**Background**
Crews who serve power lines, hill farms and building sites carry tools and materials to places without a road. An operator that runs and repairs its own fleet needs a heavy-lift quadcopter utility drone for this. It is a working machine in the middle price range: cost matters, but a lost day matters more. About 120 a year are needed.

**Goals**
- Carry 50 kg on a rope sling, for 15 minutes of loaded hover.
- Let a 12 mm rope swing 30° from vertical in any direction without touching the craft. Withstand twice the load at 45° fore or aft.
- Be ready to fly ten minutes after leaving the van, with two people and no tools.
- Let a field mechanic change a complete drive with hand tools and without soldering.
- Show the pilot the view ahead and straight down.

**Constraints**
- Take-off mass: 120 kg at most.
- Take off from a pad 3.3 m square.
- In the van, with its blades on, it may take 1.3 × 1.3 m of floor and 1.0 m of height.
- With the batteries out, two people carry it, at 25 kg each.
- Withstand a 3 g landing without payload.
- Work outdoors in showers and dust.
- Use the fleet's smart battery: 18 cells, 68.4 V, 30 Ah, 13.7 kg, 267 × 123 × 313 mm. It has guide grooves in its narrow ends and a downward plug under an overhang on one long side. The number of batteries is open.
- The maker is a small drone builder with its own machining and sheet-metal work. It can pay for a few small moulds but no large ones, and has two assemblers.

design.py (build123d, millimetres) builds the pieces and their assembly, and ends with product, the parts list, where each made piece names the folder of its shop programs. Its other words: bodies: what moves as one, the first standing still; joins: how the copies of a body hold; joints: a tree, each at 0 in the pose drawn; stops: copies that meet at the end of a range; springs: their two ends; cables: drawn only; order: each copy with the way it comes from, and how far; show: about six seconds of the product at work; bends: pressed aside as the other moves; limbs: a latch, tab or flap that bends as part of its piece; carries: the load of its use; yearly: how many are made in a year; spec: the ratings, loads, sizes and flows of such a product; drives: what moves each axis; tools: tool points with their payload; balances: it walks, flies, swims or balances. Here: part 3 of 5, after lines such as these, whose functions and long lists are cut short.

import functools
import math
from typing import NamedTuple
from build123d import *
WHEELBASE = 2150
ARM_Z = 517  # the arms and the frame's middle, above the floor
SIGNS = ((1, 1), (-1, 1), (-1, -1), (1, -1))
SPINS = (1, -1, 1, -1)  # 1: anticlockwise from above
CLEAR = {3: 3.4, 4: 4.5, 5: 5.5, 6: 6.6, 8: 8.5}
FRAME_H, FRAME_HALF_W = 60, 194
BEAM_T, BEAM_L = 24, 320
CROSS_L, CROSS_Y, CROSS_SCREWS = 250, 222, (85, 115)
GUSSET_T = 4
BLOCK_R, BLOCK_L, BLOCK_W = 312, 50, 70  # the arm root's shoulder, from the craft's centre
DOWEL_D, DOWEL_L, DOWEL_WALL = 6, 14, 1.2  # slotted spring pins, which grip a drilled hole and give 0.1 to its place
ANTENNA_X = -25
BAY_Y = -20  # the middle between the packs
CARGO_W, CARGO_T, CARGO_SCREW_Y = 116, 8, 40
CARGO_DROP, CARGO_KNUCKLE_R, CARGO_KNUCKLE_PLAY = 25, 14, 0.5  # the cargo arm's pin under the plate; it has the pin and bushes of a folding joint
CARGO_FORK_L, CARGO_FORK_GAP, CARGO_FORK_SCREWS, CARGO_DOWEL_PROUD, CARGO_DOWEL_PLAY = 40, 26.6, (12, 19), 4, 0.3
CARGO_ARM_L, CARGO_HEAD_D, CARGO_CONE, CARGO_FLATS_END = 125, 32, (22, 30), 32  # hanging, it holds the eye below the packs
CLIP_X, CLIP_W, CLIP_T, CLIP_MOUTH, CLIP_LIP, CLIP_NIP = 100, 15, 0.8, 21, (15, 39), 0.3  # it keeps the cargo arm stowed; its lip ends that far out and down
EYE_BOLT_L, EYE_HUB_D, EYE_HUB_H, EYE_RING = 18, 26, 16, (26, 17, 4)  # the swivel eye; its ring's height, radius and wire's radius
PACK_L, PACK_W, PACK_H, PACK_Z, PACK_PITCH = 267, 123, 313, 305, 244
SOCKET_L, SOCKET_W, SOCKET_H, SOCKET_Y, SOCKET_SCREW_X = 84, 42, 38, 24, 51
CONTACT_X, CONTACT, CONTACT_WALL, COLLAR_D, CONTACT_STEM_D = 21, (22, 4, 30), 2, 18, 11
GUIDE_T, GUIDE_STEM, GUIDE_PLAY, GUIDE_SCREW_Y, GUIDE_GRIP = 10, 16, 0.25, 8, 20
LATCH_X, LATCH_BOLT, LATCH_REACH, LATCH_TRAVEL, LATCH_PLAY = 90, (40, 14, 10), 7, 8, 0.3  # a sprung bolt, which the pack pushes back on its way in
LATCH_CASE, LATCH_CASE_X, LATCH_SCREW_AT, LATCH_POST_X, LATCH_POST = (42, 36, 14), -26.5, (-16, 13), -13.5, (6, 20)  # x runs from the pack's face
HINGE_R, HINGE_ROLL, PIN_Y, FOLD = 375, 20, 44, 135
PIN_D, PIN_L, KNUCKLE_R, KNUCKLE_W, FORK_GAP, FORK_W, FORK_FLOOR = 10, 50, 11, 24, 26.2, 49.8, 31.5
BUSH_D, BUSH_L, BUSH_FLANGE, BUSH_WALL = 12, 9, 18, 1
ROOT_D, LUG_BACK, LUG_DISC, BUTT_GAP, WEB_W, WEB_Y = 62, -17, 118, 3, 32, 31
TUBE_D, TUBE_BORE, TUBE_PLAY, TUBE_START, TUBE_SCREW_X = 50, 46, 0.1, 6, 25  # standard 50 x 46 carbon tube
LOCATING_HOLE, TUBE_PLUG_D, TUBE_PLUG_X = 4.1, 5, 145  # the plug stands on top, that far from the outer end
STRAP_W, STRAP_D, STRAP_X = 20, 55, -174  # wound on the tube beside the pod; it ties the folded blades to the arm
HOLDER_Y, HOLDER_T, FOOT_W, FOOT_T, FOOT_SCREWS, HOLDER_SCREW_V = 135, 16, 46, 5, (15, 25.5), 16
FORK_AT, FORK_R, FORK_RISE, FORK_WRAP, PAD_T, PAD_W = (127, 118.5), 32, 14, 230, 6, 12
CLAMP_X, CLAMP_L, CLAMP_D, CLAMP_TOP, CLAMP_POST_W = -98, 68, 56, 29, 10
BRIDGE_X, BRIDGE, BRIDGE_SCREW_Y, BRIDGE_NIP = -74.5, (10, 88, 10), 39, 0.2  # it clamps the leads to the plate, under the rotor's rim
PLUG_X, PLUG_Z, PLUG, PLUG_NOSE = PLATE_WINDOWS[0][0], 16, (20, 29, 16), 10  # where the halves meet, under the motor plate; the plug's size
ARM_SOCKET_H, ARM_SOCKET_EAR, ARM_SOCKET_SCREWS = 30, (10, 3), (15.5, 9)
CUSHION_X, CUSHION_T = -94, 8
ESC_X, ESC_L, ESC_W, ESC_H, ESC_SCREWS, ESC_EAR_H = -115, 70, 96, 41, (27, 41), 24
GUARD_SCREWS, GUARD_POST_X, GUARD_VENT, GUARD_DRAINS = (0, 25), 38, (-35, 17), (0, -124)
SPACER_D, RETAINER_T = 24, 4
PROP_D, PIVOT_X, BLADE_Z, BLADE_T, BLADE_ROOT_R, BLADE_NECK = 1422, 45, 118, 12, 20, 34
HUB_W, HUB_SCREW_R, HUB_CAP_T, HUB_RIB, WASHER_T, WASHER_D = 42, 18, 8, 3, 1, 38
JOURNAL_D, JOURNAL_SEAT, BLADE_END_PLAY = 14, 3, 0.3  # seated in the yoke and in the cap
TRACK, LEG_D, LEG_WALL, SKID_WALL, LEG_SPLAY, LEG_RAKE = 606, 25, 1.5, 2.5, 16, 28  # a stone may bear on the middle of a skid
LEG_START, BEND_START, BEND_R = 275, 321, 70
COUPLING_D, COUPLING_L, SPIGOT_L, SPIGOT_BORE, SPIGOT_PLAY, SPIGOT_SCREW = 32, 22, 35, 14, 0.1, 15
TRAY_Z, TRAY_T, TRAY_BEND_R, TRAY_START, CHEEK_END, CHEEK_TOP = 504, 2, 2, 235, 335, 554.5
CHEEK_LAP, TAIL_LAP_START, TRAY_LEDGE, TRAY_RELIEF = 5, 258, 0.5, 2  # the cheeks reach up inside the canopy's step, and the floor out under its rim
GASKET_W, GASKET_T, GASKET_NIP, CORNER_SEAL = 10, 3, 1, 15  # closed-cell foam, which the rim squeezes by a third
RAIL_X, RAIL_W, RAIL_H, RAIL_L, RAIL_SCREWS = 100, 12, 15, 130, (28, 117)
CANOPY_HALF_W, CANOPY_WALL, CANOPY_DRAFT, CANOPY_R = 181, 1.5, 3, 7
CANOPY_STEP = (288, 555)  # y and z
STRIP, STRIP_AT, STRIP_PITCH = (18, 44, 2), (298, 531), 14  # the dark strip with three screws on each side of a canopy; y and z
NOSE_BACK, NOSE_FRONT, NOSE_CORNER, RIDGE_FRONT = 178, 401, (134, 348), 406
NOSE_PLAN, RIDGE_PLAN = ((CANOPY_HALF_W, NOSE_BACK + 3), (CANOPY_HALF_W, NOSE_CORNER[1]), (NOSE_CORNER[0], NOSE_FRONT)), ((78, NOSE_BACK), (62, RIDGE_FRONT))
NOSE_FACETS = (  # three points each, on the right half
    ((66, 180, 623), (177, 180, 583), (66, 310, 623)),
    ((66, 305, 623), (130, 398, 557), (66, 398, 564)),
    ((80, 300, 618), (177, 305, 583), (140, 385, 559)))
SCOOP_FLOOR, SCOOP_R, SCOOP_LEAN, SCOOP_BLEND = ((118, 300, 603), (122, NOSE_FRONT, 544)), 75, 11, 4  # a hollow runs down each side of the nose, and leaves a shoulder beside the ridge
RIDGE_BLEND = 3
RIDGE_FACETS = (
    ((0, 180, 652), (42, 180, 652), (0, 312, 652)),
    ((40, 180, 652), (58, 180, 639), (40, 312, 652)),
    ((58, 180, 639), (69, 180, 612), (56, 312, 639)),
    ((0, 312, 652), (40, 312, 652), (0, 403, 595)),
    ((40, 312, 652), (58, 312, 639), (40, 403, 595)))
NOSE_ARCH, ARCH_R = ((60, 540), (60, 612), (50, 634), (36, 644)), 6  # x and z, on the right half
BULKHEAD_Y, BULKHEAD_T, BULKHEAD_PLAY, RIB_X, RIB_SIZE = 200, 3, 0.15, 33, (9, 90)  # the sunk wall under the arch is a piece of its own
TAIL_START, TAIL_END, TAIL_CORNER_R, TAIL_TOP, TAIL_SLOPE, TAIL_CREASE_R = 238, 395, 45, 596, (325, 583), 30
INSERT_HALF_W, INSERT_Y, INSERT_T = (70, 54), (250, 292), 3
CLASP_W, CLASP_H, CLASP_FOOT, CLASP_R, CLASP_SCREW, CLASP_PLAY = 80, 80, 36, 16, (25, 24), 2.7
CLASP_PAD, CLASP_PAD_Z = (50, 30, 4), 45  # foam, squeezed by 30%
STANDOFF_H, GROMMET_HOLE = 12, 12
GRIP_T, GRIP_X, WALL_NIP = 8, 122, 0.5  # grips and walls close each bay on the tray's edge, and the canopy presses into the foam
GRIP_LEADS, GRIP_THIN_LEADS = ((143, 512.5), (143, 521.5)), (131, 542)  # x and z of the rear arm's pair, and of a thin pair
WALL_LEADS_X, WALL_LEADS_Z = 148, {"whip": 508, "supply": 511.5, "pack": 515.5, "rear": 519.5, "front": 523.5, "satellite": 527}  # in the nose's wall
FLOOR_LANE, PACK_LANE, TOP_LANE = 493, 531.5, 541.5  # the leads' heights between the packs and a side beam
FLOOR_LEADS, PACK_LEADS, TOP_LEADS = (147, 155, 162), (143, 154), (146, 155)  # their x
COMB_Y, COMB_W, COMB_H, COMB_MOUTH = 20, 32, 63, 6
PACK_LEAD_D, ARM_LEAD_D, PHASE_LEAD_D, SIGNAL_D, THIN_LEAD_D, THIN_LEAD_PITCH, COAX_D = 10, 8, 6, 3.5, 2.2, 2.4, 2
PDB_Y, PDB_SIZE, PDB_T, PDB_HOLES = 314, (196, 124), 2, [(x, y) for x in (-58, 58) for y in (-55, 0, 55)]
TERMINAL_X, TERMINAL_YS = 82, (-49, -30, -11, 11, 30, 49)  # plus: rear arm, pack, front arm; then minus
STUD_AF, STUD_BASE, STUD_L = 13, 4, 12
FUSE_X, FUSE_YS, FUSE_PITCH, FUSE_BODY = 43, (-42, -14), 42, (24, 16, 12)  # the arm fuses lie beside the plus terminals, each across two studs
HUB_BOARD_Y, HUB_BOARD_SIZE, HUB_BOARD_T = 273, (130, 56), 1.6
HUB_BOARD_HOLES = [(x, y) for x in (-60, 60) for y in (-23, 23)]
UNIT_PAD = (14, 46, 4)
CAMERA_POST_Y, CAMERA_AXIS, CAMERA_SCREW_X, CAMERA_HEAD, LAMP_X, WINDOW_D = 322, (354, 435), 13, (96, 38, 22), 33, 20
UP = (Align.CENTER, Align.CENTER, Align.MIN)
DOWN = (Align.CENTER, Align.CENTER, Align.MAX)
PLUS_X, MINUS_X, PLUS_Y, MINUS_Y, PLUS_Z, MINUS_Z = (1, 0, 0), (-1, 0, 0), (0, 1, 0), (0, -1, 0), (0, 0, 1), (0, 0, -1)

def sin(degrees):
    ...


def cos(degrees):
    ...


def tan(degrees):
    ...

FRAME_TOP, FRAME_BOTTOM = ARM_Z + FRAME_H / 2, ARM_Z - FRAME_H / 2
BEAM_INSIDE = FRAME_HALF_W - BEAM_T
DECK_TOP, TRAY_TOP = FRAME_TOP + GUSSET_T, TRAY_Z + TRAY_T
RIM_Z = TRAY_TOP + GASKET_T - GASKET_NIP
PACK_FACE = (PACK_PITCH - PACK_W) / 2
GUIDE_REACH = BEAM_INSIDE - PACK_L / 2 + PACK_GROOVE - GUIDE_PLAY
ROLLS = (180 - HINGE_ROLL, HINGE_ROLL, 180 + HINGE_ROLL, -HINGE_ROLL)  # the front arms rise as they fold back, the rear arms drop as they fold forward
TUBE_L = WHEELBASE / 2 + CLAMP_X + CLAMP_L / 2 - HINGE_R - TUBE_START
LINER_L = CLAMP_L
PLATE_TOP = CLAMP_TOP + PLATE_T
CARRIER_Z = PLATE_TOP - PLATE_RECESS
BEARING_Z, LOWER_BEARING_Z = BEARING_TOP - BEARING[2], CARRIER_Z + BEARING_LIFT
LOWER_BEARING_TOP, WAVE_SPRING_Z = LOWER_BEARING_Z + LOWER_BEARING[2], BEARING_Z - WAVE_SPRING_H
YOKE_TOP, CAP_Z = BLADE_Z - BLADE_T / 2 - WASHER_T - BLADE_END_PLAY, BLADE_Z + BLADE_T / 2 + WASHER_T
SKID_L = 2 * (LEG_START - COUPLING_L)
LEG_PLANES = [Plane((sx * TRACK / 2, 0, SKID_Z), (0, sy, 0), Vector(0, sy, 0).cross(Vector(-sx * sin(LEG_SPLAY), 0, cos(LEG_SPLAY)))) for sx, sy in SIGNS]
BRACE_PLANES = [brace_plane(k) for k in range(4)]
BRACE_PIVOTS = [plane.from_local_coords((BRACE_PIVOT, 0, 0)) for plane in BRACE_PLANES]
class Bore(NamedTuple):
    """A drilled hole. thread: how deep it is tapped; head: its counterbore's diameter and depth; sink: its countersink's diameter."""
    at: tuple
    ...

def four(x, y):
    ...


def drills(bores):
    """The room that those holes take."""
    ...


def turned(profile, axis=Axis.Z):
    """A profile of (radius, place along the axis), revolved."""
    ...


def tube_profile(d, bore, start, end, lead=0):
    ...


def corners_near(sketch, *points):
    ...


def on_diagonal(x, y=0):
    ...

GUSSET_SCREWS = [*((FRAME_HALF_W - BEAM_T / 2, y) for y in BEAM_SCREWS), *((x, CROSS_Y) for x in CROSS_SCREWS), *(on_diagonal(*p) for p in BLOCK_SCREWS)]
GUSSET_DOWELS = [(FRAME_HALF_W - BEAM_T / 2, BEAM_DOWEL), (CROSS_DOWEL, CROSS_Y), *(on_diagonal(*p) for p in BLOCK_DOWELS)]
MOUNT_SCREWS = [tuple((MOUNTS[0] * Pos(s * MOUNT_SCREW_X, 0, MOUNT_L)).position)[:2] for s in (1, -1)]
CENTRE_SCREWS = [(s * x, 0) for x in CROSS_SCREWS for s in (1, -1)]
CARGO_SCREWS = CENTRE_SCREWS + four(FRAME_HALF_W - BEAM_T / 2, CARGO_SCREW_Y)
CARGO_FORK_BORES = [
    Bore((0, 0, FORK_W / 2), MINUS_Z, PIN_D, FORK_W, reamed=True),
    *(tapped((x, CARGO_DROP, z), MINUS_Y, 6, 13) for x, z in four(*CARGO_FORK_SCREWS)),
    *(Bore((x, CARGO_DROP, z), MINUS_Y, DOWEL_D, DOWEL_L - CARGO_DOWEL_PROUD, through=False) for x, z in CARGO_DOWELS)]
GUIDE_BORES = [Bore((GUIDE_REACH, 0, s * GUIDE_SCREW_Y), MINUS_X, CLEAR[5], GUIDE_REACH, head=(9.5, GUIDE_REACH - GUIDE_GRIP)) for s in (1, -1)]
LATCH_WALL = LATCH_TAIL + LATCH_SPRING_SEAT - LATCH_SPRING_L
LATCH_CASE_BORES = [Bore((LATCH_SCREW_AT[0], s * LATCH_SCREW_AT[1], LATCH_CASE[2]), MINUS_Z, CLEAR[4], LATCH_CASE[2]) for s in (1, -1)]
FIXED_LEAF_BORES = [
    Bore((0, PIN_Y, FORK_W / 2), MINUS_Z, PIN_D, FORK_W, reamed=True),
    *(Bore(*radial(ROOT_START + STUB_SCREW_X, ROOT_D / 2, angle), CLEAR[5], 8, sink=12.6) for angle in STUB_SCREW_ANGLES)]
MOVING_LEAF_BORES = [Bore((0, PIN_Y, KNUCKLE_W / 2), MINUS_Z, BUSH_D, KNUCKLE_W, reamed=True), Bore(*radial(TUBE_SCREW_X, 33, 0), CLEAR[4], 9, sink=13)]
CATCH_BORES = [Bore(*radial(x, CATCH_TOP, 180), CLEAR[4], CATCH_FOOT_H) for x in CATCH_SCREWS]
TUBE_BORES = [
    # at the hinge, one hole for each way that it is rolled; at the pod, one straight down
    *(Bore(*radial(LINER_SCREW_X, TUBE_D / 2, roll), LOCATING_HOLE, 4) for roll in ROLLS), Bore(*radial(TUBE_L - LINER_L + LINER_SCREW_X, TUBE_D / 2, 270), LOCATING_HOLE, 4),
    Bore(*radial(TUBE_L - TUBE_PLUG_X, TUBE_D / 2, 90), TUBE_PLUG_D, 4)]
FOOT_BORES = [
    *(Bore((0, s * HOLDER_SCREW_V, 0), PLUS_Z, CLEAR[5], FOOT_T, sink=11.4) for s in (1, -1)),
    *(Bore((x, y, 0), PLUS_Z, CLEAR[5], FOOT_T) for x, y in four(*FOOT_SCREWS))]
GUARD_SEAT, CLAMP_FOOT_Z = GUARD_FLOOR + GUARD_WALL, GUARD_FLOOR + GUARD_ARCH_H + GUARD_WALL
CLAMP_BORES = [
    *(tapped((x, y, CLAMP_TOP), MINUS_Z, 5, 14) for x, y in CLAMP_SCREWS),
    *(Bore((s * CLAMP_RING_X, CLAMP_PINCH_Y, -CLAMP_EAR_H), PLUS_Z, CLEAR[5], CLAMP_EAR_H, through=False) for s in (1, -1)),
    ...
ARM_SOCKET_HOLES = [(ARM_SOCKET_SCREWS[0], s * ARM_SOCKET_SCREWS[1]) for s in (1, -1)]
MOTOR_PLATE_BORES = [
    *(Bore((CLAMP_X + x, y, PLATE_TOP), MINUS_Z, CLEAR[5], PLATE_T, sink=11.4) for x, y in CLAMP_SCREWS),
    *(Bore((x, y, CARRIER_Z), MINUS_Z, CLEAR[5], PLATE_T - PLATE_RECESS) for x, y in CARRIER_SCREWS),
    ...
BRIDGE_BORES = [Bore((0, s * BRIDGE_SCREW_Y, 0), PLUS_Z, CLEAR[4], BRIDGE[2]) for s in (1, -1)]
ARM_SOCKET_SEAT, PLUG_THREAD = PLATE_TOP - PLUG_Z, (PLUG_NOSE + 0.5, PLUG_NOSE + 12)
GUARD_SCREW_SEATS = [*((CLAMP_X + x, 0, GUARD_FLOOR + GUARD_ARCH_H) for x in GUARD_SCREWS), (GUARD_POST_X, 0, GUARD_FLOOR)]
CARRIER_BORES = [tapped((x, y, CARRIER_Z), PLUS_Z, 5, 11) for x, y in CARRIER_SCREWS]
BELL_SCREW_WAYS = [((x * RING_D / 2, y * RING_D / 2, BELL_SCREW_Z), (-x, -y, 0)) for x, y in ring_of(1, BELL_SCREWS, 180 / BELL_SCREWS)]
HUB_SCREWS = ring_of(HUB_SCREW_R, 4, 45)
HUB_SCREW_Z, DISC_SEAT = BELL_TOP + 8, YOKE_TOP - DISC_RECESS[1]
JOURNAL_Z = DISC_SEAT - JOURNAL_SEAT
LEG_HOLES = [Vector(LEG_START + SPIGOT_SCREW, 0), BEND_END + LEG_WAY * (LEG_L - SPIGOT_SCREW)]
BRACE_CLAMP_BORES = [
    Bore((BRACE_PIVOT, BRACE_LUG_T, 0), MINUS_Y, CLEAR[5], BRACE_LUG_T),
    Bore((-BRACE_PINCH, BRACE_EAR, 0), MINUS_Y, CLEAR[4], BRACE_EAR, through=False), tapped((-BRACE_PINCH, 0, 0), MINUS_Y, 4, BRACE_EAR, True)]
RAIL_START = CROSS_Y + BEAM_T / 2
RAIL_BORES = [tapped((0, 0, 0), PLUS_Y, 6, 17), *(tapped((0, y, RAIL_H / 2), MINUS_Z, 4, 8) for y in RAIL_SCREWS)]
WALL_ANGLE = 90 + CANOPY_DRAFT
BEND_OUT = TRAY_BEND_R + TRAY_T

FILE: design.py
TRAY_FLAT = CANOPY_HALF_W - CANOPY_WALL - BEND_OUT * tan(WALL_ANGLE / 2)  # where the cheek's bend starts
CHEEK_PLANE = Plane((CANOPY_HALF_W - CANOPY_WALL, 0, TRAY_Z), PLUS_Y, (cos(CANOPY_DRAFT), 0, sin(CANOPY_DRAFT)))  # the cheek's outer face
CHEEK_SCREWS = [(STRIP_AT[0], STRIP_AT[1] - TRAY_Z + n * STRIP_PITCH) for n in (-1, 0, 1)]
CLINCH_HOLE, STANDOFF_HOLE = 5.4, 4.2
TRAY_SCREWS = [(s * RAIL_X, RAIL_START + y) for y in RAIL_SCREWS for s in (1, -1)]
CAMERA_CABLE_Y = CAMERA_POST_Y - 18


def clasp_screws(face):
    return [(s * CLASP_SCREW[0], face - CLASP_SCREW[1]) for s in (1, -1)]


def nose_plan():
    """The nose canopy's outline on the tray."""
    with BuildSketch() as plan:
        for half in (NOSE_PLAN, RIDGE_PLAN):
            Polygon(*half, *((-x, y) for x, y in reversed(half)), align=None)
    return plan.sketch


def tail_plan(grow=0):
    with BuildSketch() as plan:
        with Locations((0, (TAIL_START + TAIL_END) / 2)):
            Rectangle(2 * (CANOPY_HALF_W + grow), TAIL_END - TAIL_START + 2 * grow)
        fillet(plan.vertices().group_by(Axis.Y)[-1], TAIL_CORNER_R + grow)
        fillet(plan.vertices().group_by(Axis.Y)[0], 15 + grow)
    return plan.sketch


def beyond(plan, grow, y):
    """A canopy's outline, grown, from that y to its end."""
    with BuildSketch() as end:
        add(plan)
        offset(amount=grow)
        split(bisect_by=Plane.XZ.offset(-y), keep=Keep.BOTTOM)
    return end.sketch


def tray_floor(plan, holes):
    with BuildSketch() as floor:
        add(beyond(plan, TRAY_LEDGE, CHEEK_END + TRAY_RELIEF))
        with Locations((0, TRAY_START)):
            Rectangle(2 * TRAY_FLAT, CHEEK_END + TRAY_RELIEF - TRAY_START, align=(Align.CENTER, Align.MIN))
        for d, places in holes:
            with Locations(*places):
                Circle(d / 2, mode=Mode.SUBTRACT)
    return floor.sketch


def nose_floor():
    return tray_floor(nose_plan(), [
        (CLEAR[4], [*TRAY_SCREWS, *((s * CAMERA_SCREW_X, CAMERA_POST_Y) for s in (1, -1))]), (CLINCH_HOLE, clasp_screws(RIDGE_FRONT)),
        (STANDOFF_HOLE, [(x, HUB_BOARD_Y + y) for x, y in HUB_BOARD_HOLES]), (GROMMET_HOLE, [(0, CAMERA_CABLE_Y)])])


def tail_floor():
    return tray_floor(tail_plan(), [(CLEAR[4], TRAY_SCREWS), (CLINCH_HOLE, clasp_screws(TAIL_END)), (STANDOFF_HOLE, [(x, PDB_Y + y) for x, y in PDB_HOLES])])


def bay_gasket(plan):
    """Stuck on the tray from one cheek's end to the other, under the canopy's rim; it covers the reliefs of the bends too."""
    with BuildPart() as gasket:
        with BuildSketch():
            add(beyond(plan, TRAY_LEDGE, CHEEK_END))
            add(beyond(plan, TRAY_LEDGE - GASKET_W, CHEEK_END), mode=Mode.SUBTRACT)
        extrude(amount=GASKET_T)
    return gasket.part


def make_nose_gasket():
    return bay_gasket(nose_plan())


def make_tail_gasket():
    return bay_gasket(tail_plan())


def flange_section(start, length):
    """A bend of the walls' angle and the flange after it, from where the flat ends; x along the flat, y up from its underside."""
    centre, out, along = Vector(start, BEND_OUT), Vector(sin(WALL_ANGLE), -cos(WALL_ANGLE)), Vector(cos(WALL_ANGLE), sin(WALL_ANGLE))
    with BuildSketch() as section:
        with BuildLine():
            outer, inner = CenterArc(centre, BEND_OUT, -90, WALL_ANGLE), CenterArc(centre, TRAY_BEND_R, -90, WALL_ANGLE)
            Line(outer @ 0, inner @ 0)
            Polyline(outer @ 1, centre + out * BEND_OUT + along * length, centre + out * TRAY_BEND_R + along * length, inner @ 1)
        make_face()
    return section.sketch


CHEEK_L = CHEEK_TOP - TRAY_Z - BEND_OUT


def tray(floor, lap_start):
    with BuildPart() as sheet:
        for start, length in ((TRAY_START, CHEEK_L), (lap_start, CHEEK_L + CHEEK_LAP)):
            extrude(Plane.XZ.offset(-start) * Pos(0, TRAY_Z) * flange_section(TRAY_FLAT, length), CHEEK_END - start, PLUS_Y)
        with Locations(*(CHEEK_PLANE * Pos(p) for p in CHEEK_SCREWS)):
            Hole(CLINCH_HOLE / 2, TRAY_T + 1)
        mirror(about=Plane.YZ)
        extrude(Plane.XY.offset(TRAY_Z) * floor, TRAY_T, PLUS_Z)
    return sheet.part


def make_nose_tray():
    return tray(nose_floor(), TRAY_START)


def make_tail_tray():
    """Its cheeks stay low under the canopy's round front corners."""
    return tray(tail_floor(), TAIL_LAP_START)


CLASP_FLAT = TRAY_T / cos(CANOPY_DRAFT) + TRAY_T * tan(CANOPY_DRAFT) - BEND_OUT * tan(WALL_ANGLE / 2) + CLASP_PLAY  # from the canopy's face


def make_canopy_clasp():
    """The dark plate whose pad holds the canopy's end; x points out of the craft, from the canopy's face."""
    with BuildPart() as clasp:
        extrude(Plane.XZ * flange_section(CLASP_FLAT, CLASP_H), CLASP_W / 2, PLUS_Y, both=True)
        fillet(clasp.edges().filter_by(lambda e: abs(e.length - TRAY_T) < 0.01 and e.center().Z > CLASP_H), CLASP_R)
        with BuildSketch() as foot:
            with Locations((CLASP_FLAT, 0)):
                Rectangle(CLASP_FOOT, CLASP_W, align=(Align.MAX, Align.CENTER))
            fillet(foot.vertices().group_by(Axis.X)[0], 5)
            with Locations(*((-CLASP_SCREW[1], s * CLASP_SCREW[0]) for s in (1, -1))):
                Circle(CLEAR[4] / 2, mode=Mode.SUBTRACT)
        extrude(amount=TRAY_T)
    return clasp.part


def facet_planes(facets, inset):
    """The planes through those points and their mirror images, facing up and out."""
    planes = []
    for points in facets:
        a, b, c = map(Vector, points)
        normal = (b - a).cross(c - a).normalized()
        normal = normal if normal.Z > 0 else -normal
        planes += [Plane(Vector(s * a.X, a.Y, a.Z), z_dir=(s * normal.X, normal.Y, normal.Z)).offset(-inset) for s in ((1, -1) if abs(normal.X) > 1e-6 else (1,))]
    return planes


def faceted(half_plan, facets, inset, skirt):
    """A drafted block over a plan, cut by facets, with rounded edges. It starts a skirt's height under the tray."""
    with BuildPart() as body:
        with BuildSketch(Plane.XY.offset(TRAY_Z - skirt)):
            Polygon(*half_plan, *((-x, y) for x, y in reversed(half_plan)), align=None)
            offset(amount=skirt * tan(CANOPY_DRAFT) - inset + 0.001, kind=Kind.INTERSECTION)
        extrude(amount=180, taper=CANOPY_DRAFT)
        for plane in facet_planes(facets, inset):
            split(bisect_by=plane, keep=Keep.BOTTOM)
        fillet([e for e in body.edges() if e.center().Z > TRAY_Z - skirt + 0.1], CANOPY_R - inset)
    return body.part


@functools.cache
def nose_body(inset, skirt):
    top, foot = map(Vector, SCOOP_FLOOR)
    with BuildPart() as body:
        add(faceted(NOSE_PLAN, NOSE_FACETS, inset, skirt))
        for s in (1, -1):
            floor = Plane((s * top.X, top.Y, top.Z), z_dir=(s * (foot - top).X, (foot - top).Y, (foot - top).Z))
            up = floor.z_dir.cross(Vector(MINUS_X)).rotate(Axis((0, 0, 0), floor.z_dir), s * SCOOP_LEAN).normalized()
            with Locations(floor.shift_origin(floor.origin + up * SCOOP_R)):
                Cylinder(SCOOP_R + inset, 3 * (foot - top).length, mode=Mode.SUBTRACT)
            fillet(body.faces().sort_by_distance(floor.offset(50).origin)[0].edges(), SCOOP_BLEND - inset)
        add(faceted(RIDGE_PLAN, RIDGE_FACETS, inset, skirt))
        fillet(body.edges(Select.NEW).filter_by(lambda e: e.center().Z > TRAY_Z - skirt + 0.1), RIDGE_BLEND + inset)
    return body.part


@functools.cache
def tail_body(inset, skirt):
    grow = skirt * tan(CANOPY_DRAFT) - inset
    with BuildPart() as body:
        extrude(Plane.XY.offset(TRAY_Z - skirt) * tail_plan(grow), TAIL_TOP - TRAY_Z + skirt - inset, taper=CANOPY_DRAFT)
        split(bisect_by=facet_planes([((0, TAIL_SLOPE[0], TAIL_TOP), (1, TAIL_SLOPE[0], TAIL_TOP), (0, TAIL_END, TAIL_SLOPE[1]))], inset)[0], keep=Keep.BOTTOM)
        fillet(body.edges().filter_by(Axis.X).sort_by_distance((0, TAIL_SLOPE[0], TAIL_TOP))[0], TAIL_CREASE_R - inset)
        tops = body.faces().filter_by(lambda f: f.normal_at().Z > 0.9)
        fillet([e for f in tops for e in f.edges() if sum(e in g.edges() for g in tops) == 1], CANOPY_R - inset)
        extrude(Plane.XY.offset(TAIL_TOP - INSERT_T - inset) * insert_outline(0.5 + 0.4 * inset, 30), INSERT_T + 2, taper=-45, mode=Mode.SUBTRACT)
    return body.part


def insert_outline(grow=0, run_out=0):
    (near, far), (start, end) = INSERT_HALF_W, INSERT_Y
    spread = (near - far) / (end - start) * run_out
    with BuildSketch() as outline:
        Polygon((near + spread + grow, start - run_out), (far + grow, end + grow), (-far - grow, end + grow), (-near - spread - grow, start - run_out), align=None)
    return outline.sketch


CANOPY_BORES = [Bore((s * p.X, p.Y, p.Z), (-s * cos(CANOPY_DRAFT), 0, -sin(CANOPY_DRAFT)), CLEAR[4] + 1, CANOPY_WALL + STRIP[2] + 1)
                for s in (1, -1) for screw_at in CHEEK_SCREWS for p in [CHEEK_PLANE.from_local_coords((*screw_at, CANOPY_WALL + STRIP[2]))]]


def make_canopy_strip():
    """Hard rubber: it seals the screws' holes, and keeps their heads off the thin, uneven wall."""
    with BuildPart() as strip:
        with BuildSketch():
            RectangleRounded(*STRIP[:2], 3)
            with GridLocations(0, STRIP_PITCH, 1, len(CHEEK_SCREWS)):
                Circle(CLEAR[4] / 2, mode=Mode.SUBTRACT)
        extrude(amount=STRIP[2])
    return strip.part


def canopy(body):
    with BuildPart() as shell:
        add(body(0, TRAY_Z - RIM_Z))
        add(body(CANOPY_WALL, 5), mode=Mode.SUBTRACT)
        with Locations((0, *CANOPY_STEP)):  # the rim steps up over the frame and the cables
            Box(3 * CANOPY_HALF_W, CANOPY_HALF_W, FRAME_H, align=(Align.CENTER, Align.MAX, Align.MAX), mode=Mode.SUBTRACT)
        add(drills(CANOPY_BORES), mode=Mode.SUBTRACT)
    return shell.part


def nose_arch():
    with BuildSketch() as arch:
        Polygon(*NOSE_ARCH, *((-x, z) for x, z in reversed(NOSE_ARCH)), align=None)
        fillet(arch.vertices().filter_by(lambda v: v.Y > CANOPY_STEP[1]), ARCH_R)
    return arch.sketch


def make_nose_canopy():
    """The ridge ends in an open arch, with the bulkhead set back behind it."""
    with BuildPart() as shell:
        add(canopy(nose_body))
        extrude(Plane.XZ.offset(-BULKHEAD_Y) * nose_arch(), BULKHEAD_Y - NOSE_BACK, MINUS_Y, mode=Mode.SUBTRACT)
    return shell.part


BULKHEAD = Plane((0, BULKHEAD_Y, CANOPY_STEP[1]), PLUS_X, MINUS_Y)


def make_nose_bulkhead():
    inside = section(BULKHEAD.to_local_coords(nose_body(CANOPY_WALL + BULKHEAD_PLAY, 5)), Plane.XY)
    with BuildPart() as bulkhead:
        with BuildSketch():
            add(inside)
            split(bisect_by=Plane.XZ, keep=Keep.BOTTOM)
        extrude(amount=BULKHEAD_T, dir=PLUS_Z)
    return bulkhead.part


def make_bulkhead_rib():
    with BuildPart() as rib:
        with BuildSketch():
            Rectangle(*RIB_SIZE, align=Align.MIN)
        extrude(amount=BULKHEAD_T / 2, both=True)
    return rib.part


def make_tail_canopy():
    return canopy(tail_body)


def make_tail_insert():
    with BuildPart() as insert:
        with BuildSketch() as outline:
            add(insert_outline())
            fillet(outline.vertices(), 5)
        extrude(amount=INSERT_T)
    return insert.part


def between_cheeks(top):
    """The tray's inside across the craft, as x and z, up to that height."""
    half = TRAY_FLAT + TRAY_BEND_R * tan(WALL_ANGLE / 2)
    lean = (top - TRAY_TOP) * tan(CANOPY_DRAFT)
    with BuildSketch() as inside:
        Polygon((-half, TRAY_TOP), (half, TRAY_TOP), (half - lean, top), (lean - half, top), align=None)
        fillet(inside.vertices().group_by(Axis.Y)[0], TRAY_BEND_R)
    return inside.sketch


def make_cord_grip():
    """A rubber corner of the tail's wall. It goes over six heavy leads and a thin pair, and keeps their pull off the terminals."""
    (x, low), (_, high) = GRIP_LEADS
    with BuildPart() as grip:
        with BuildSketch():
            add(between_cheeks(CANOPY_STEP[1]))
            split(bisect_by=Plane.YZ.offset(GRIP_X))
            for d, start, end in ((ARM_LEAD_D, (x, low), (x, PACK_LANE)), (PACK_LEAD_D, *((v, PACK_LANE) for v in PACK_LEADS)), (ARM_LEAD_D, *((v, TOP_LANE) for v in TOP_LEADS)),
                                  (ARM_LEAD_D, (sum(TOP_LEADS) / 2, PACK_LANE), (sum(TOP_LEADS) / 2, TOP_LANE)), (COMB_MOUTH - 2, (x, TRAY_Z), (x, high)),
                                  (THIN_LEAD_D, (GRIP_THIN_LEADS[0] - THIN_LEAD_D, GRIP_THIN_LEADS[1]), (TOP_LEADS[0], GRIP_THIN_LEADS[1]))):
                SlotCenterPoint(tuple((Vector(start) + Vector(end)) / 2)[:2], end, d, mode=Mode.SUBTRACT)
        extrude(amount=GRIP_T / 2, both=True)
    return grip.part


def make_tail_wall():
    """Closed-cell foam between the cord grips; the canopy's front rim bears on it."""
    with BuildPart() as wall:
        with BuildSketch():
            with Locations((0, TRAY_TOP)):
                Rectangle(2 * GRIP_X, CANOPY_STEP[1] + WALL_NIP - TRAY_TOP, align=(Align.CENTER, Align.MIN))
        extrude(amount=GRIP_T / 2, both=True)
    return wall.part


NOSE_WALL = Plane((0, TRAY_START + GRIP_T / 2, 0), PLUS_X, MINUS_Y)


def make_nose_wall():
    """Closed-cell foam from the tray to the canopy's roof; its slits go down over the thin leads."""
    roof = section(NOSE_WALL.to_local_coords(nose_body(CANOPY_WALL - WALL_NIP, 5)), Plane.XY)
    with BuildPart() as wall:
        with BuildSketch():
            add(roof)
            split(bisect_by=Plane.XZ.offset(-CANOPY_STEP[1] - CHEEK_LAP), keep=Keep.BOTTOM)
            add(between_cheeks(CANOPY_STEP[1] + CHEEK_LAP))
            with Locations(*((s * WALL_LEADS_X, TRAY_TOP) for s in (1, -1))):
                SlotOverall(2 * (WALL_LEADS_Z["satellite"] - TRAY_TOP) + SIGNAL_D, SIGNAL_D, rotation=90, mode=Mode.SUBTRACT)
                SlotOverall(2 * (WALL_LEADS_Z["pack"] - TRAY_TOP), 2.5 * THIN_LEAD_D, rotation=90, mode=Mode.SUBTRACT)
        extrude(amount=GRIP_T / 2, both=True)
    return wall.part


def make_lead_comb():
    """The long leads beside the packs are pressed into its slots."""
    with BuildPart() as comb:
        with BuildSketch():
            with Locations((BEAM_INSIDE - COMB_W, FRAME_BOTTOM)):
                Rectangle(COMB_W, COMB_H, align=Align.MIN)
            with Locations((sum(TOP_LEADS) / 2, TOP_LANE)):
                SlotCenterToCenter(TOP_LEADS[1] - TOP_LEADS[0], ARM_LEAD_D, mode=Mode.SUBTRACT)
                Rectangle(COMB_MOUTH, COMB_H, align=(Align.CENTER, Align.MIN), mode=Mode.SUBTRACT)
            with Locations((BEAM_INSIDE - COMB_W, FLOOR_LANE)):
                SlotOverall(2 * COMB_W - 12, SIGNAL_D, mode=Mode.SUBTRACT)
        extrude(amount=GRIP_T / 2, both=True)
    return comb.part


TERMINALS = [(s * TERMINAL_X, y) for s in (-1, 1) for y in TERMINAL_YS]  # the craft's right side first
FUSE_SPOTS = [(s * FUSE_X, y) for s in (-1, 1) for y in FUSE_YS]
FUSE_TERMINALS = [(x + t * FUSE_PITCH / 2, y) for x, y in FUSE_SPOTS for t in (1, -1)]


def bare_board(size, thickness, holes, terminals=()):
    with BuildPart() as board:
        with BuildSketch():
            RectangleRounded(*size, 3)
            with Locations(*holes):
                Circle(1.6, mode=Mode.SUBTRACT)
            if terminals:
                with Locations(*terminals):
                    Circle(3.2, mode=Mode.SUBTRACT)
        extrude(amount=thickness)
    return board.part


def make_distribution_board():
    return bare_board(PDB_SIZE, PDB_T, PDB_HOLES, TERMINALS + FUSE_TERMINALS)


def make_signal_board():
    return bare_board(HUB_BOARD_SIZE, HUB_BOARD_T, HUB_BOARD_HOLES)


def foam_pad(length, width, thickness):
    with BuildPart() as pad:
        with BuildSketch():
            RectangleRounded(length, width, 3)
        extrude(amount=thickness)
    return pad.part


def make_corner_seal():
    """Stuck between a cord grip and a cheek, under a front corner of the tail canopy."""
    with BuildPart() as seal:
        Box(CORNER_SEAL, CORNER_SEAL, GRIP_T, align=(Align.MAX, Align.MIN, Align.MAX))
    return seal.part


def make_unit_pad():
    return foam_pad(*UNIT_PAD)


def make_clasp_pad():
    return foam_pad(*CLASP_PAD)


# ---------------------------------------------------------------- bought units

def cased_unit(length, width, height, ports, fins=0):
    """A finned or plain case with a row of sockets in its rear wall."""
    with BuildPart() as case:
        with BuildSketch():
            RectangleRounded(length, width, 5)
        extrude(amount=height)
        chamfer(case.faces().sort_by(Axis.Z)[-1].edges(), 1.5)
        with Locations((0, -width / 2, height / 2)):
            with GridLocations(14, 0, ports, 1):
                Box(10, 6, 6, mode=Mode.SUBTRACT)
        if fins:
            with Locations((0, 0, height)):
                with GridLocations(6, 0, fins, 1):
                    Box(3, width, 4, align=DOWN, mode=Mode.SUBTRACT)
    return case.part


def make_flight_computer():
    return cased_unit(78, 54, 26, 5)


def make_radio_receiver():
    return cased_unit(54, 66, 20, 3, 6)


def make_power_module():
    return cased_unit(54, 66, 24, 2, 6)


def make_computer_module():
    return cased_unit(40, 50, 18, 2, 5)


def stud_antenna(profile):
    with BuildPart() as antenna:
        add(turned([(1.5, 0), (1.5, -10), (3, -10), (3, 0), *profile, (0, profile[-1][1]), (0, 0)]))
    return antenna.part


def make_satellite_antenna():
    return stud_antenna([(14, 0), (14, 6), (11.5, 14), (11, 62), (9.5, 64)])


def make_radio_antenna():
    return stud_antenna([(6, 0), (6, 16), (4.5, 22), (3.5, 133), (2, 135)])


def make_camera_base():
    """The bent arm with the tilt servo in its end; the origin is on the tilt axis."""
    post, top = CAMERA_POST_Y - CAMERA_AXIS[0], TRAY_Z - CAMERA_AXIS[1]
    with BuildPart() as base:
        with BuildSketch(Plane.YZ) as arm:
            Polygon((0, -8), (0, 8), (post + 8, 8), (post + 8, top), (post - 8, top), (post - 8, -8), align=None)
            fillet(corners_near(arm, (post - 8, -8)), 22)
            fillet(corners_near(arm, (post + 8, 8)), 6)
            Circle(9)
        extrude(amount=10, both=True)
        with BuildSketch(Plane.XY.offset(top)):
            with Locations((0, post)):
                SlotCenterToCenter(2 * CAMERA_SCREW_X, 16)
        extrude(amount=-10)
        add(drills([Bore((s * CAMERA_SCREW_X, post, top), MINUS_Z, 4, 8) for s in (1, -1)] + [Bore((-10, 0, 0), PLUS_X, 6.1, 20)]), mode=Mode.SUBTRACT)
    return base.part


def make_camera_head():
    width, height, depth = CAMERA_HEAD
    with BuildPart() as head:
        with BuildSketch(Plane.XZ.offset(-11)):
            SlotOverall(width, height - 6)
            Ellipse(width / 2 - 10, height / 2 + 1)
        extrude(amount=-depth)
        with BuildSketch(Plane.YZ.offset(10.3), Plane.YZ.offset(-15.3)):
            with Locations((5, 0)):
                SlotOverall(28, 18)
        extrude(amount=5)
        Cylinder(3, 24, rotation=(0, 90, 0))
        with BuildSketch(Plane.XZ.offset(-11 - depth)):  # a lens between two lamps
            with GridLocations(LAMP_X, 0, 3, 1):
                Circle(WINDOW_D / 2 + 0.05)
        extrude(amount=2, mode=Mode.SUBTRACT)
    return head.part


def make_camera_window():
    with BuildPart() as window:
        Cylinder(WINDOW_D / 2, 2, align=UP)
    return window.part


def button_screw(d, length):
    head, height = {3: (5.7, 1.65), 4: (7.6, 2.2), 5: (9.5, 2.75), 6: (10.5, 3.3), 8: (14, 4.4)}[d]
    return screw(d, length, [(d / 2, 0), (head / 2, 0), (head / 2, 0.15 * height), (0.45 * head, 0.4 * height), (0.34 * head, 0.76 * height), (0.2 * head, height)], 0.6 * d)


def cap_screw(d, length):
    head = {4: 7, 5: 8.5, 6: 10}[d]
    return screw(d, length, [(d / 2, 0), (head / 2, 0), (head / 2, 0.9 * d), (0.45 * head, d)], d - 1)


def sunk_screw(d, length):
    return screw(d, length, [(d / 2, -0.62 * d), (1.12 * d, 0)], 0.6 * d)


def shoulder_screw(d, length, thread, thread_l, head, height):
    return screw(thread, length + thread_l, [(thread / 2, -length), (d / 2 - 0.01, -length), (d / 2 - 0.01, 0), (head / 2, 0), (head / 2, height - 0.5), (head / 2 - 0.5, height)], d / 2)


def screw(d, length, head, key):
    top = head[-1][1]
    with BuildPart() as fastener:
        add(turned([(0, -length), (0.38 * d, -length), (d / 2, 0.12 * d - length), *head, (0, top)]))
        with BuildSketch(Plane.XY.offset(top)):
            RegularPolygon(key / 2, 6, major_radius=False)
        extrude(amount=-0.33 * d, mode=Mode.SUBTRACT)
    return fastener.part


def hex_nut(d):
    flats, body, height = {5: (8, 4.7, 4.7), 6: (10, 5.2, 7), 8: (13, 6.8, 9.2)}[d]
    with BuildPart() as nut:
        with BuildSketch():
            RegularPolygon(flats / 2, 6, major_radius=False)
        extrude(amount=body)
        Cylinder(0.44 * flats, height, align=UP)
        Hole(d / 2)
    return nut.part


def make_dowel():
    """As driven in, with its slot nearly shut."""
    with BuildPart() as dowel:
        Cylinder(DOWEL_D / 2, DOWEL_L, align=UP)
        chamfer(dowel.edges().filter_by(GeomType.CIRCLE), DOWEL_WALL / 2)
        Hole(DOWEL_D / 2 - DOWEL_WALL)
        Box(DOWEL_D, 0.7, DOWEL_L, align=(Align.MIN, Align.CENTER, Align.MIN), mode=Mode.SUBTRACT)
    return dowel.part


def make_clinch_nut():
    with BuildPart() as nut:
        add(turned([(2, -0.9), (CLINCH_HOLE / 2, -0.9), (CLINCH_HOLE / 2, 0), (3.95, 0), (3.95, 2), (2, 2)]))
    return nut.part


def make_grommet():
    """A closed grommet, whose skin is pierced for the camera's three leads and grips them."""
    r = GROMMET_HOLE / 2
    with BuildPart() as grommet:
        add(turned([(0, 0), (4, 0), (4, 2), (r + 2, 2), (r + 2, 0), (r, 0), (r, -TRAY_T), (r + 2, -TRAY_T), (r + 2, -TRAY_T - 2), (4, -TRAY_T - 2), (4, -1), (0, -1)]))
        fillet(grommet.edges().group_by(Axis.Z)[0] + grommet.edges().group_by(Axis.Z)[-1], 0.8)
        with BuildSketch():
            SlotCenterToCenter(2 * THIN_LEAD_PITCH, THIN_LEAD_D)
        extrude(amount=-1, mode=Mode.SUBTRACT)
    return grommet.part


def make_hinge_bush():
    with BuildPart() as bush:
        add(turned([(PIN_D / 2, BUSH_WALL - BUSH_L), (BUSH_D / 2 - 0.2, BUSH_WALL - BUSH_L), (BUSH_D / 2, BUSH_WALL - BUSH_L + 0.6), (BUSH_D / 2, 0),
                    (BUSH_FLANGE / 2, 0), (BUSH_FLANGE / 2, BUSH_WALL), (PIN_D / 2, BUSH_WALL)]))
    return bush.part


def make_tube_plug():
    r = TUBE_PLUG_D / 2
    with BuildPart() as plug:
        add(turned([(0, -4), (r - 0.5, -4), (r + 0.04, -3), (r + 0.04, 0), (r + 1.5, 0), (r + 1.5, 0.5), (r, 1), (0, 1)]))
    return plug.part


def make_eye_bolt():
    """The swivel's bolt, with the flanged bush that it draws down on the cargo arm's end."""
    return screw(8, EYE_BOLT_L, [(4, 0), (EYE_HUB_D / 2, 0), (EYE_HUB_D / 2, 2), (6, 2), (6, EYE_HUB_H - 4), (8, EYE_HUB_H - 4), (8, EYE_HUB_H)], 6)


def make_cargo_eye():
    """The swivel's ring, which turns into the pull, so that a swinging or spinning load can't undo the bolt. Pressed in, it keys to the bolt and tightens it."""
    height, r, wire = EYE_RING
    with BuildPart() as eye:
        add(turned(tube_profile(EYE_HUB_D, 0, 2.2, EYE_HUB_H, 1)))
        with Locations(Location((0, 0, height), (90, 0, 0))):
            Torus(r, wire)
        add(drills([Bore((0, 0, height), MINUS_Z, 12.1, height, head=(16.4, height - EYE_HUB_H + 4))]), mode=Mode.SUBTRACT)
    return eye.part


def make_cargo_clip():
    """A tool clip on its back, with its jaws up. They press on the stowed cargo arm, and let it go to a light pull."""
    r, neck = (EYE_HUB_D + CLIP_T) / 2 - CLIP_NIP, (CLIP_MOUTH + CLIP_T) / 2
    half = math.sqrt(r ** 2 - neck ** 2)
    with BuildPart() as clip:
        with BuildSketch(Plane.YZ):
            with BuildLine():
                Polyline((0, CLIP_T / 2), (neck, CLIP_T / 2), (neck, CARGO_DROP - half))
                ThreePointArc((neck, CARGO_DROP - half), (r, CARGO_DROP), (neck, CARGO_DROP + half))
                Line((neck, CARGO_DROP + half), CLIP_LIP)
                offset(amount=CLIP_T / 2, side=Side.BOTH)
            make_face()
            mirror(about=Plane.YZ)
        extrude(amount=CLIP_W / 2, both=True)
        Hole(CLEAR[4] / 2, CLIP_T)
    return clip.part


def make_terminal_stud():
    """Pressed and soldered into the board. The lug is clamped on its hexagon, so that no laminate is in the joint."""
    with BuildPart() as stud:
        with BuildSketch():
            RegularPolygon(STUD_AF / 2, 6, major_radius=False)
        extrude(amount=STUD_BASE)
        Cylinder(3.21, PDB_T + 0.5, align=DOWN)
        Cylinder(3, STUD_BASE + STUD_L, align=UP)
        chamfer(stud.faces().sort_by(Axis.Z)[-1].edges(), 0.6)
    return stud.part


def make_terminal_boot():
    """A rubber hood over stud, nut and lug, pushed onto the nut."""
    top, lug_top = STUD_BASE + STUD_L + 0.5, STUD_BASE + LUG_T + 0.6
    with BuildPart() as boot:
        Cylinder(9, top + 1.5, align=UP)
        chamfer(boot.faces().sort_by(Axis.Z)[-1].edges(), 2)
        Box(LUG_L, 15, STUD_BASE + 11, align=(Align.MIN, Align.CENTER, Align.MIN))
        add(turned([(0, 0), (7.7, 0), (7.7, lug_top), (5.65, lug_top), (5.65, top), (0, top)]), mode=Mode.SUBTRACT)
        Box(LUG_L, 12.4, lug_top, align=(Align.MIN, Align.CENTER, Align.MIN), mode=Mode.SUBTRACT)
        with Locations((LUG_L, 0, 0)):
            Box(LUG_L / 2 + 1, 12.4, STUD_BASE + 9.8, align=(Align.MAX, Align.CENTER, Align.MIN), mode=Mode.SUBTRACT)
    return boot.part


LUG_T, LUG_L = 2, 24


def make_arm_fuse():
    """Its tags are clamped on two studs, and its body stays clear of the board."""
    with BuildPart() as fuse:
        with BuildSketch():
            SlotCenterToCenter(FUSE_PITCH, 12)
            with GridLocations(FUSE_PITCH, 0, 2, 1):
                Circle(3.2, mode=Mode.SUBTRACT)
        extrude(amount=LUG_T)
        with Locations((0, 0, 1 - STUD_BASE)):
            Box(*FUSE_BODY, align=UP)
    return fuse.part


def make_fuse_cap():
    """A rubber cap, pushed onto a fuse's nut."""
    low, top = STUD_BASE + LUG_T + 0.6, STUD_BASE + STUD_L + 0.5
    with BuildPart() as cap:
        add(turned([(5.65, low), (7.5, low), (7.5, top + 0.5), (6.5, top + 1.5), (0, top + 1.5), (0, top), (5.65, top)]))
    return cap.part


def cable_lug(barrel):
    with BuildPart() as lug:
        with BuildSketch():
            Circle(6)
            Rectangle(13, 12, align=(Align.MIN, Align.CENTER))
            Circle(3.2, mode=Mode.SUBTRACT)
        extrude(amount=LUG_T)
        with BuildSketch(Plane.YZ.offset(12)):
            with Locations((0, barrel / 2 + 0.2)):
                Circle(barrel / 2)
        extrude(amount=LUG_L - 12)
        add(drills([Bore((LUG_L, 0, barrel / 2 + 0.2), MINUS_X, barrel - 2, 10)]), mode=Mode.SUBTRACT)
    return lug.part


# ---------------------------------------------------------------- where everything stands

FLIP = Rot(180, 0, 0)


def facing(point, way):
    return Plane(tuple(point), z_dir=way).location


def heads(place, bores, depth=0):
    """The places of the screws that go into those holes; depth: how far the head lies past the hole's mouth."""
    return [place * facing(Vector(b.at) + Vector(b.along) * depth, -Vector(b.along)) for b in bores]


BEAMS = [Plane((s * FRAME_HALF_W, 0, ARM_Z), PLUS_Y, (-s, 0, 0)).location for s in (1, -1)]
CROSS_BEAMS = [Plane((0, y + s * BEAM_T / 2, ARM_Z), (s, 0, 0), (0, -s, 0)).location for y, s in ((CROSS_Y, 1), (-CROSS_Y, -1), (BAY_Y, 1))]
MIRRORED = [Rot(0, 0, 0), Rot(0, 180, 0), Rot(0, 0, 180), FLIP]
TOP_GUSSETS = [Pos(0, 0, FRAME_TOP + GUSSET_T / 2) * turn for turn in MIRRORED]
LEG_GUSSETS = [Pos(0, 0, FRAME_BOTTOM - GUSSET_T / 2) * turn for turn in MIRRORED]
ARMS = [Pos(0, 0, ARM_Z) * Rot(0, 0, 45 + 90 * k) for k in range(4)]
ARM_ROOTS = [arm * Pos(BLOCK_R, 0, 0) for arm in ARMS]
OVER, UNDER = Pos(0, 0, DECK_TOP), Pos(0, 0, FRAME_BOTTOM - GUSSET_T)

TOP_SCREWS = [OVER * Pos(sx * x, sy * y) for sx, sy in SIGNS for x, y in GUSSET_SCREWS] + [OVER * Pos(x, BAY_Y) for x, _ in CENTRE_SCREWS]
BOTTOM_SCREWS = [UNDER * Pos(sx * x, sy * y) * FLIP for sx, sy in SIGNS for x, y in GUSSET_SCREWS]
DOWELS = [face * Pos(sx * x, sy * y) * turn for face, turn in ((UNDER, Rot(0, 0, 0)), (OVER, FLIP)) for sx, sy in SIGNS for x, y in GUSSET_DOWELS]
CARGO_PLATE = Pos(0, BAY_Y, FRAME_BOTTOM - CARGO_T)
CARGO_PLATE_SCREWS = [CARGO_PLATE * Pos(p) * FLIP for p in CARGO_SCREWS]
CARGO_HINGE = CARGO_PLATE * Pos(0, 0, -CARGO_DROP) * Rot(90, 0, 0)
CARGO_FORK_SCREW_PLACES = heads(CARGO_HINGE, CARGO_FORK_BORES[1:5], -CARGO_T)
CARGO_DOWEL_PLACES = heads(CARGO_HINGE, CARGO_FORK_BORES[5:], DOWEL_L - CARGO_DOWEL_PROUD)
CARGO_CLIP = CARGO_PLATE * Pos(CLIP_X, 0) * FLIP
CARGO_CLIP_SCREW = CARGO_CLIP * Pos(0, 0, CLIP_T)
CARGO_EYE = CARGO_HINGE * Plane((CARGO_ARM_L, 0, 0), PLUS_Z, PLUS_X).location
ANTENNA_SPOTS = [Pos(sx * x, sy * y) for sx, sy in SIGNS for x, y in [on_diagonal(ANTENNA_X)]]
SATELLITE_ANTENNAS, RADIO_ANTENNAS = [OVER * p for p in ANTENNA_SPOTS[:2]], [UNDER * p * FLIP for p in ANTENNA_SPOTS[:2]]
BLANKING_SCREWS = [OVER * p for p in ANTENNA_SPOTS[2:]] + [UNDER * p * FLIP for p in ANTENNA_SPOTS[2:]]

BAYS = [Pos(0, BAY_Y) * Rot(0, 0, a) for a in (0, 180)]
PACKS = [bay * Pos(0, PACK_PITCH / 2, PACK_Z) for bay in BAYS]
SOCKETS = [bay * OVER * Pos(0, SOCKET_Y) for bay in BAYS]
CONTACTS = [socket * Pos(s * CONTACT_X, 0, 0) for socket in SOCKETS for s in (1, -1)]
SOCKET_SCREWS = [socket * Pos(s * SOCKET_SCREW_X, 0, 4) for socket in SOCKETS for s in (1, -1)]
LATCHES = [bay * OVER * Pos(LATCH_X, PACK_FACE) * Rot(0, 0, 90) for bay in BAYS]
LATCH_SPRINGS = [p * facing((LATCH_WALL, 0, LATCH_BOLT[2] / 2), PLUS_X) for p in LATCHES]
LATCH_POSTS = [p * Pos(LATCH_POST_X, 0, LATCH_BOLT[2] + LATCH_POST[1]) for p in LATCHES]
LATCH_CASE_SCREWS = [p for latch in LATCHES for p in heads(latch, LATCH_CASE_BORES)]
GUIDES = [bay * Plane((s * BEAM_INSIDE, PACK_PITCH / 2, ARM_Z), (-s, 0, 0), (0, s, 0)).location for s in (-1, 1) for bay in BAYS]  # the wide ones, then the keys
GUIDE_SCREWS = [p for guide in GUIDES for p in heads(guide, GUIDE_BORES, GUIDE_REACH - GUIDE_GRIP)]

HINGES = [arm * Pos(HINGE_R, 0, 0) * Rot(roll, 0, 0) for arm, roll in zip(ARMS, ROLLS)]
LEAF_SCREWS = [p for hinge in HINGES for p in heads(hinge, FIXED_LEAF_BORES[1:], 0.7)]
PINS = [h * Pos(0, PIN_Y, 0) * Rot(a, 0, 0) * Pos(0, 0, FORK_W / 2) for h, a in zip(HINGES, (180, 0, 180, 0))]  # heads up
PINS.append(CARGO_HINGE * Pos(0, 0, FORK_W / 2))
PIN_NUTS = [pin * Pos(0, 0, -PIN_L) * FLIP for pin in PINS]
BUSHES = [knuckle * turn * Pos(0, 0, KNUCKLE_W / 2) for knuckle in (*(h * Pos(0, PIN_Y, 0) for h in HINGES), CARGO_HINGE) for turn in (Rot(0, 0, 0), FLIP)]
TUBES = [arm * Pos(HINGE_R + TUBE_START, 0, 0) for arm in ARMS]
LINERS = [tube * Pos(x, 0, 0) * Rot(angle, 0, 0) for tube, roll in zip(TUBES, ROLLS) for x, angle in ((0, roll), (TUBE_L - LINER_L, 270))]
LEAD_GUIDES = [h * facing((x, 0, 0), way) for x, way in ((-BUTT_GAP - 2, PLUS_X), (TUBE_START, MINUS_X)) for h in HINGES]
TUBE_PLUGS = [p for tube in TUBES for p in heads(tube, TUBE_BORES[-1:])]
TUBE_SCREWS = [p for hinge in HINGES for p in heads(hinge, MOVING_LEAF_BORES[1:], 2.02)]
CATCH_SCREW_PLACES = [p for hinge in HINGES for p in heads(hinge, CATCH_BORES)]
HOLDERS = [Plane((sx * (FRAME_HALF_W + FOOT_T), -sy * HOLDER_Y, ARM_Z), (sx, 0, 0), (0, -sx * sy, 0)).location for sx, sy in SIGNS]
HOLDER_PADS = [p * Pos(FORK_AT) * Rot(0, 0, FORK_RISE) for p in HOLDERS]
FEET = [Plane((sx * FRAME_HALF_W, -sy * HOLDER_Y, ARM_Z), PLUS_Y, (sx, 0, 0)).location for sx, sy in SIGNS]
HOLDER_SCREWS = [p for foot in FEET for p in heads(foot, FOOT_BORES[:2], 0.1)]
FOOT_SCREW_PLACES = [foot * Pos(x, y, FOOT_T) for foot in FEET for x, y in four(*FOOT_SCREWS)]

PODS = [arm * Pos(WHEELBASE / 2, 0, 0) for arm in ARMS]
CLAMPS = [pod * Pos(CLAMP_X, 0, 0) for pod in PODS]
PINCH_SCREWS = [p for clamp in CLAMPS for p in heads(clamp, CLAMP_BORES[4:6])]
LOCATING_SCREWS = [p for clamp in CLAMPS for p in heads(clamp, CLAMP_BORES[-1:], 0.12)]
STRAPS = [pod * Pos(STRAP_X, 0, 0) for pod in PODS]
ARM_PLUGS = [pod * Pos(PLUG_X, 0, PLUG_Z) for pod in PODS]
PLUG_SCREWS = [plug * Pos(0, 0, -PLUG[2]) * FLIP for plug in ARM_PLUGS]
ARM_SOCKET_SCREW_PLACES = [plug * Pos(x, y, ARM_SOCKET_SEAT + ARM_SOCKET_EAR[1]) for plug in ARM_PLUGS for x, y in ARM_SOCKET_HOLES]
CUSHIONS = [pod * Plane.YZ.offset(CUSHION_X).location for pod in PODS]
BRIDGES = [pod * Pos(BRIDGE_X, 0, PLATE_TOP + BRIDGE[2]) * FLIP for pod in PODS]
BRIDGE_SCREWS = [p for bridge in BRIDGES for p in heads(bridge, BRIDGE_BORES)]
PLATE_SCREWS = [p for pod in PODS for p in heads(pod, MOTOR_PLATE_BORES[:4], 0.1)]
CARRIER_SCREW_PLACES = [p for pod in PODS for p in heads(pod, CARRIER_BORES, CLAMP_TOP - CARRIER_Z)]
CONTROLLERS = [pod * Pos(ESC_X, 0, PLATE_TOP) for pod in PODS]
CONTROLLER_SCREWS = [p * Pos(x, y, ESC_EAR_H) for p in CONTROLLERS for x, y in four(*ESC_SCREWS)]
POSTS = [pod * Pos(GUARD_POST_X, 0, GUARD_SEAT) for pod in PODS]
POST_SCREWS = [pod * Pos(GUARD_POST_X, 0, PLATE_TOP) for pod in PODS]
GUARD_SCREW_PLACES = [pod * Pos(seat) * FLIP for pod in PODS for seat in GUARD_SCREW_SEATS]
ROTORS = [pod * Rot(0, 0, 90) for pod in PODS]
BEARINGS, LOWER_BEARINGS, WAVE_SPRINGS = ([rotor * Pos(0, 0, z) for rotor in ROTORS] for z in (BEARING_Z, LOWER_BEARING_Z, WAVE_SPRING_Z))
SPACERS = [rotor * Pos(0, 0, LOWER_BEARING_TOP) for rotor in ROTORS]
RETAINERS = [rotor * Pos(0, 0, LOWER_BEARING_Z) * FLIP for rotor in ROTORS]
RETAINER_SCREWS = [p * Pos(0, 0, RETAINER_T) for p in RETAINERS]
BELL_SCREW_PLACES = [rotor * facing(at, -Vector(way)) for rotor in ROTORS for at, way in BELL_SCREW_WAYS]
HUB_SCREW_PLACES = [rotor * Pos(x, y, HUB_SCREW_Z) for rotor in ROTORS for x, y in HUB_SCREWS]
HUB_CAPS = [rotor * Pos(0, 0, CAP_Z + HUB_CAP_T) * FLIP for rotor in ROTORS]
PIVOTS = [rotor * Rot(0, 0, a) * Pos(PIVOT_X, 0, 0) for rotor in ROTORS for a in (0, 180)]
JOURNALS, DISC_SPRINGS = ([p * Pos(0, 0, z) for p in PIVOTS] for z in (JOURNAL_Z, DISC_SEAT))
BLADE_WASHERS = [p * Pos(0, 0, z) for z in (YOKE_TOP + BLADE_END_PLAY, CAP_Z - WASHER_T) for p in PIVOTS]
PIVOT_SCREWS = [p * Pos(0, 0, CAP_Z + HUB_CAP_T) for p in PIVOTS]
BLADES = {spin: [p * Pos(0, 0, BLADE_Z) for k, p in enumerate(PIVOTS) if SPINS[k // 2] == spin] for spin in (1, -1)}

LEGS = [plane.location for plane in LEG_PLANES]
OUTWARD = [Vector(sx * cos(LEG_SPLAY), 0, sin(LEG_SPLAY)) for sx, _ in SIGNS]
SKIDS = [Plane(LEG_PLANES[k].origin, PLUS_Y, OUTWARD[k]).location for k in (0, 1)]
COUPLINGS = [SKIDS[sx < 0] * Pos(sy * (LEG_START - COUPLING_L / 2), 0, 0) for sx, sy in SIGNS]
LEG_SCREWS = [facing(LEG_PLANES[k].from_local_coords(p) + OUTWARD[k] * LEG_D / 2, OUTWARD[k]) for k in range(4) for p in (*LEG_HOLES, (SKID_L / 2 - SPIGOT_SCREW, 0))]
MOUNT_SCREW_PLACES = [Pos(sx * x, sy * y, FRAME_BOTTOM) for sx, sy in SIGNS for x, y in MOUNT_SCREWS]
BRACE_CLAMPS = [plane.location for plane in BRACE_PLANES]
BRACE_EYES = [Plane(BRACE_PIVOTS[k], (-SIGNS[k][0], 0, 0), BRACE_PLANES[k].y_dir).location for k in range(4)]
BRACE_SCREWS = [p for clamp in BRACE_CLAMPS for p in heads(clamp, BRACE_CLAMP_BORES[:1])]
BRACE_PINCH_SCREWS = [p for clamp in BRACE_CLAMPS for p in heads(clamp, BRACE_CLAMP_BORES[1:2])]

NOSE, TAIL = Rot(0, 0, 0), Rot(0, 0, 180)
ENDS = ((NOSE, RIDGE_FRONT), (TAIL, TAIL_END))
RAILS = [end * Pos(s * RAIL_X, RAIL_START, TRAY_Z - RAIL_H / 2) for end, _ in ENDS for s in (1, -1)]
RAIL_SCREW_PLACES = [p for rail in RAILS for p in heads(rail, RAIL_BORES[:1], -BEAM_T)]
TRAY_SCREW_PLACES = [end * Pos(x, y, TRAY_TOP) for end, _ in ENDS for x, y in TRAY_SCREWS]
CLASPS = [end * Pos(0, face, TRAY_Z - TRAY_T) * Rot(0, 0, 90) for end, face in ENDS]
CLASP_PADS = [end * Pos(0, face + CLASP_PLAY, TRAY_Z) * Rot(WALL_ANGLE, 0, 0) * Pos(0, CLASP_PAD_Z) for end, face in ENDS]
CLASP_SCREW_PLACES = [end * Pos(x, y, TRAY_Z - TRAY_T) * FLIP for end, face in ENDS for x, y in clasp_screws(face)]
CANOPY_SCREWS = [p for end, _ in ENDS for p in heads(end, CANOPY_BORES)]
STRIPS = [end * Plane(b.at, PLUS_Y, b.along).location for end, _ in ENDS for b in CANOPY_BORES[1::3]]
CLINCH_NUTS = [p * Pos(0, 0, -TRAY_T - wall) * FLIP for screws, wall in ((CLASP_SCREW_PLACES, TRAY_T), (CANOPY_SCREWS, CANOPY_WALL + STRIP[2])) for p in screws]
SIGNAL_BOARD, DISTRIBUTION = Pos(0, HUB_BOARD_Y, TRAY_Z + STANDOFF_H), TAIL * Pos(0, PDB_Y, TRAY_Z + STANDOFF_H)
BOARD_SPOTS = [(SIGNAL_BOARD * Pos(p), HUB_BOARD_T) for p in HUB_BOARD_HOLES] + [(DISTRIBUTION * Pos(p), PDB_T) for p in PDB_HOLES]
STANDOFFS, BOARD_SCREWS = [p * Pos(0, 0, -STANDOFF_H) for p, _ in BOARD_SPOTS], [p * Pos(0, 0, t) for p, t in BOARD_SPOTS]
STUDS = [DISTRIBUTION * Pos(x, y, PDB_T) * Rot(0, 0, 0 if x > 0 else 180) for x, y in TERMINALS]
FUSES = [DISTRIBUTION * Pos(x, y, PDB_T + STUD_BASE) for x, y in FUSE_SPOTS]
FUSE_STUDS = [DISTRIBUTION * Pos(x, y, PDB_T) for x, y in FUSE_TERMINALS]
LUGS = [p * Pos(0, 0, STUD_BASE) for p in STUDS]
TERMINAL_WASHERS, TERMINAL_NUTS = ([p * Pos(0, 0, STUD_BASE + z) for p in STUDS + FUSE_STUDS] for z in (LUG_T, LUG_T + 0.5))
PACK_LUGS, ARM_LUGS = LUGS[1::3], [p for k, p in enumerate(LUGS) if k % 3 != 1]
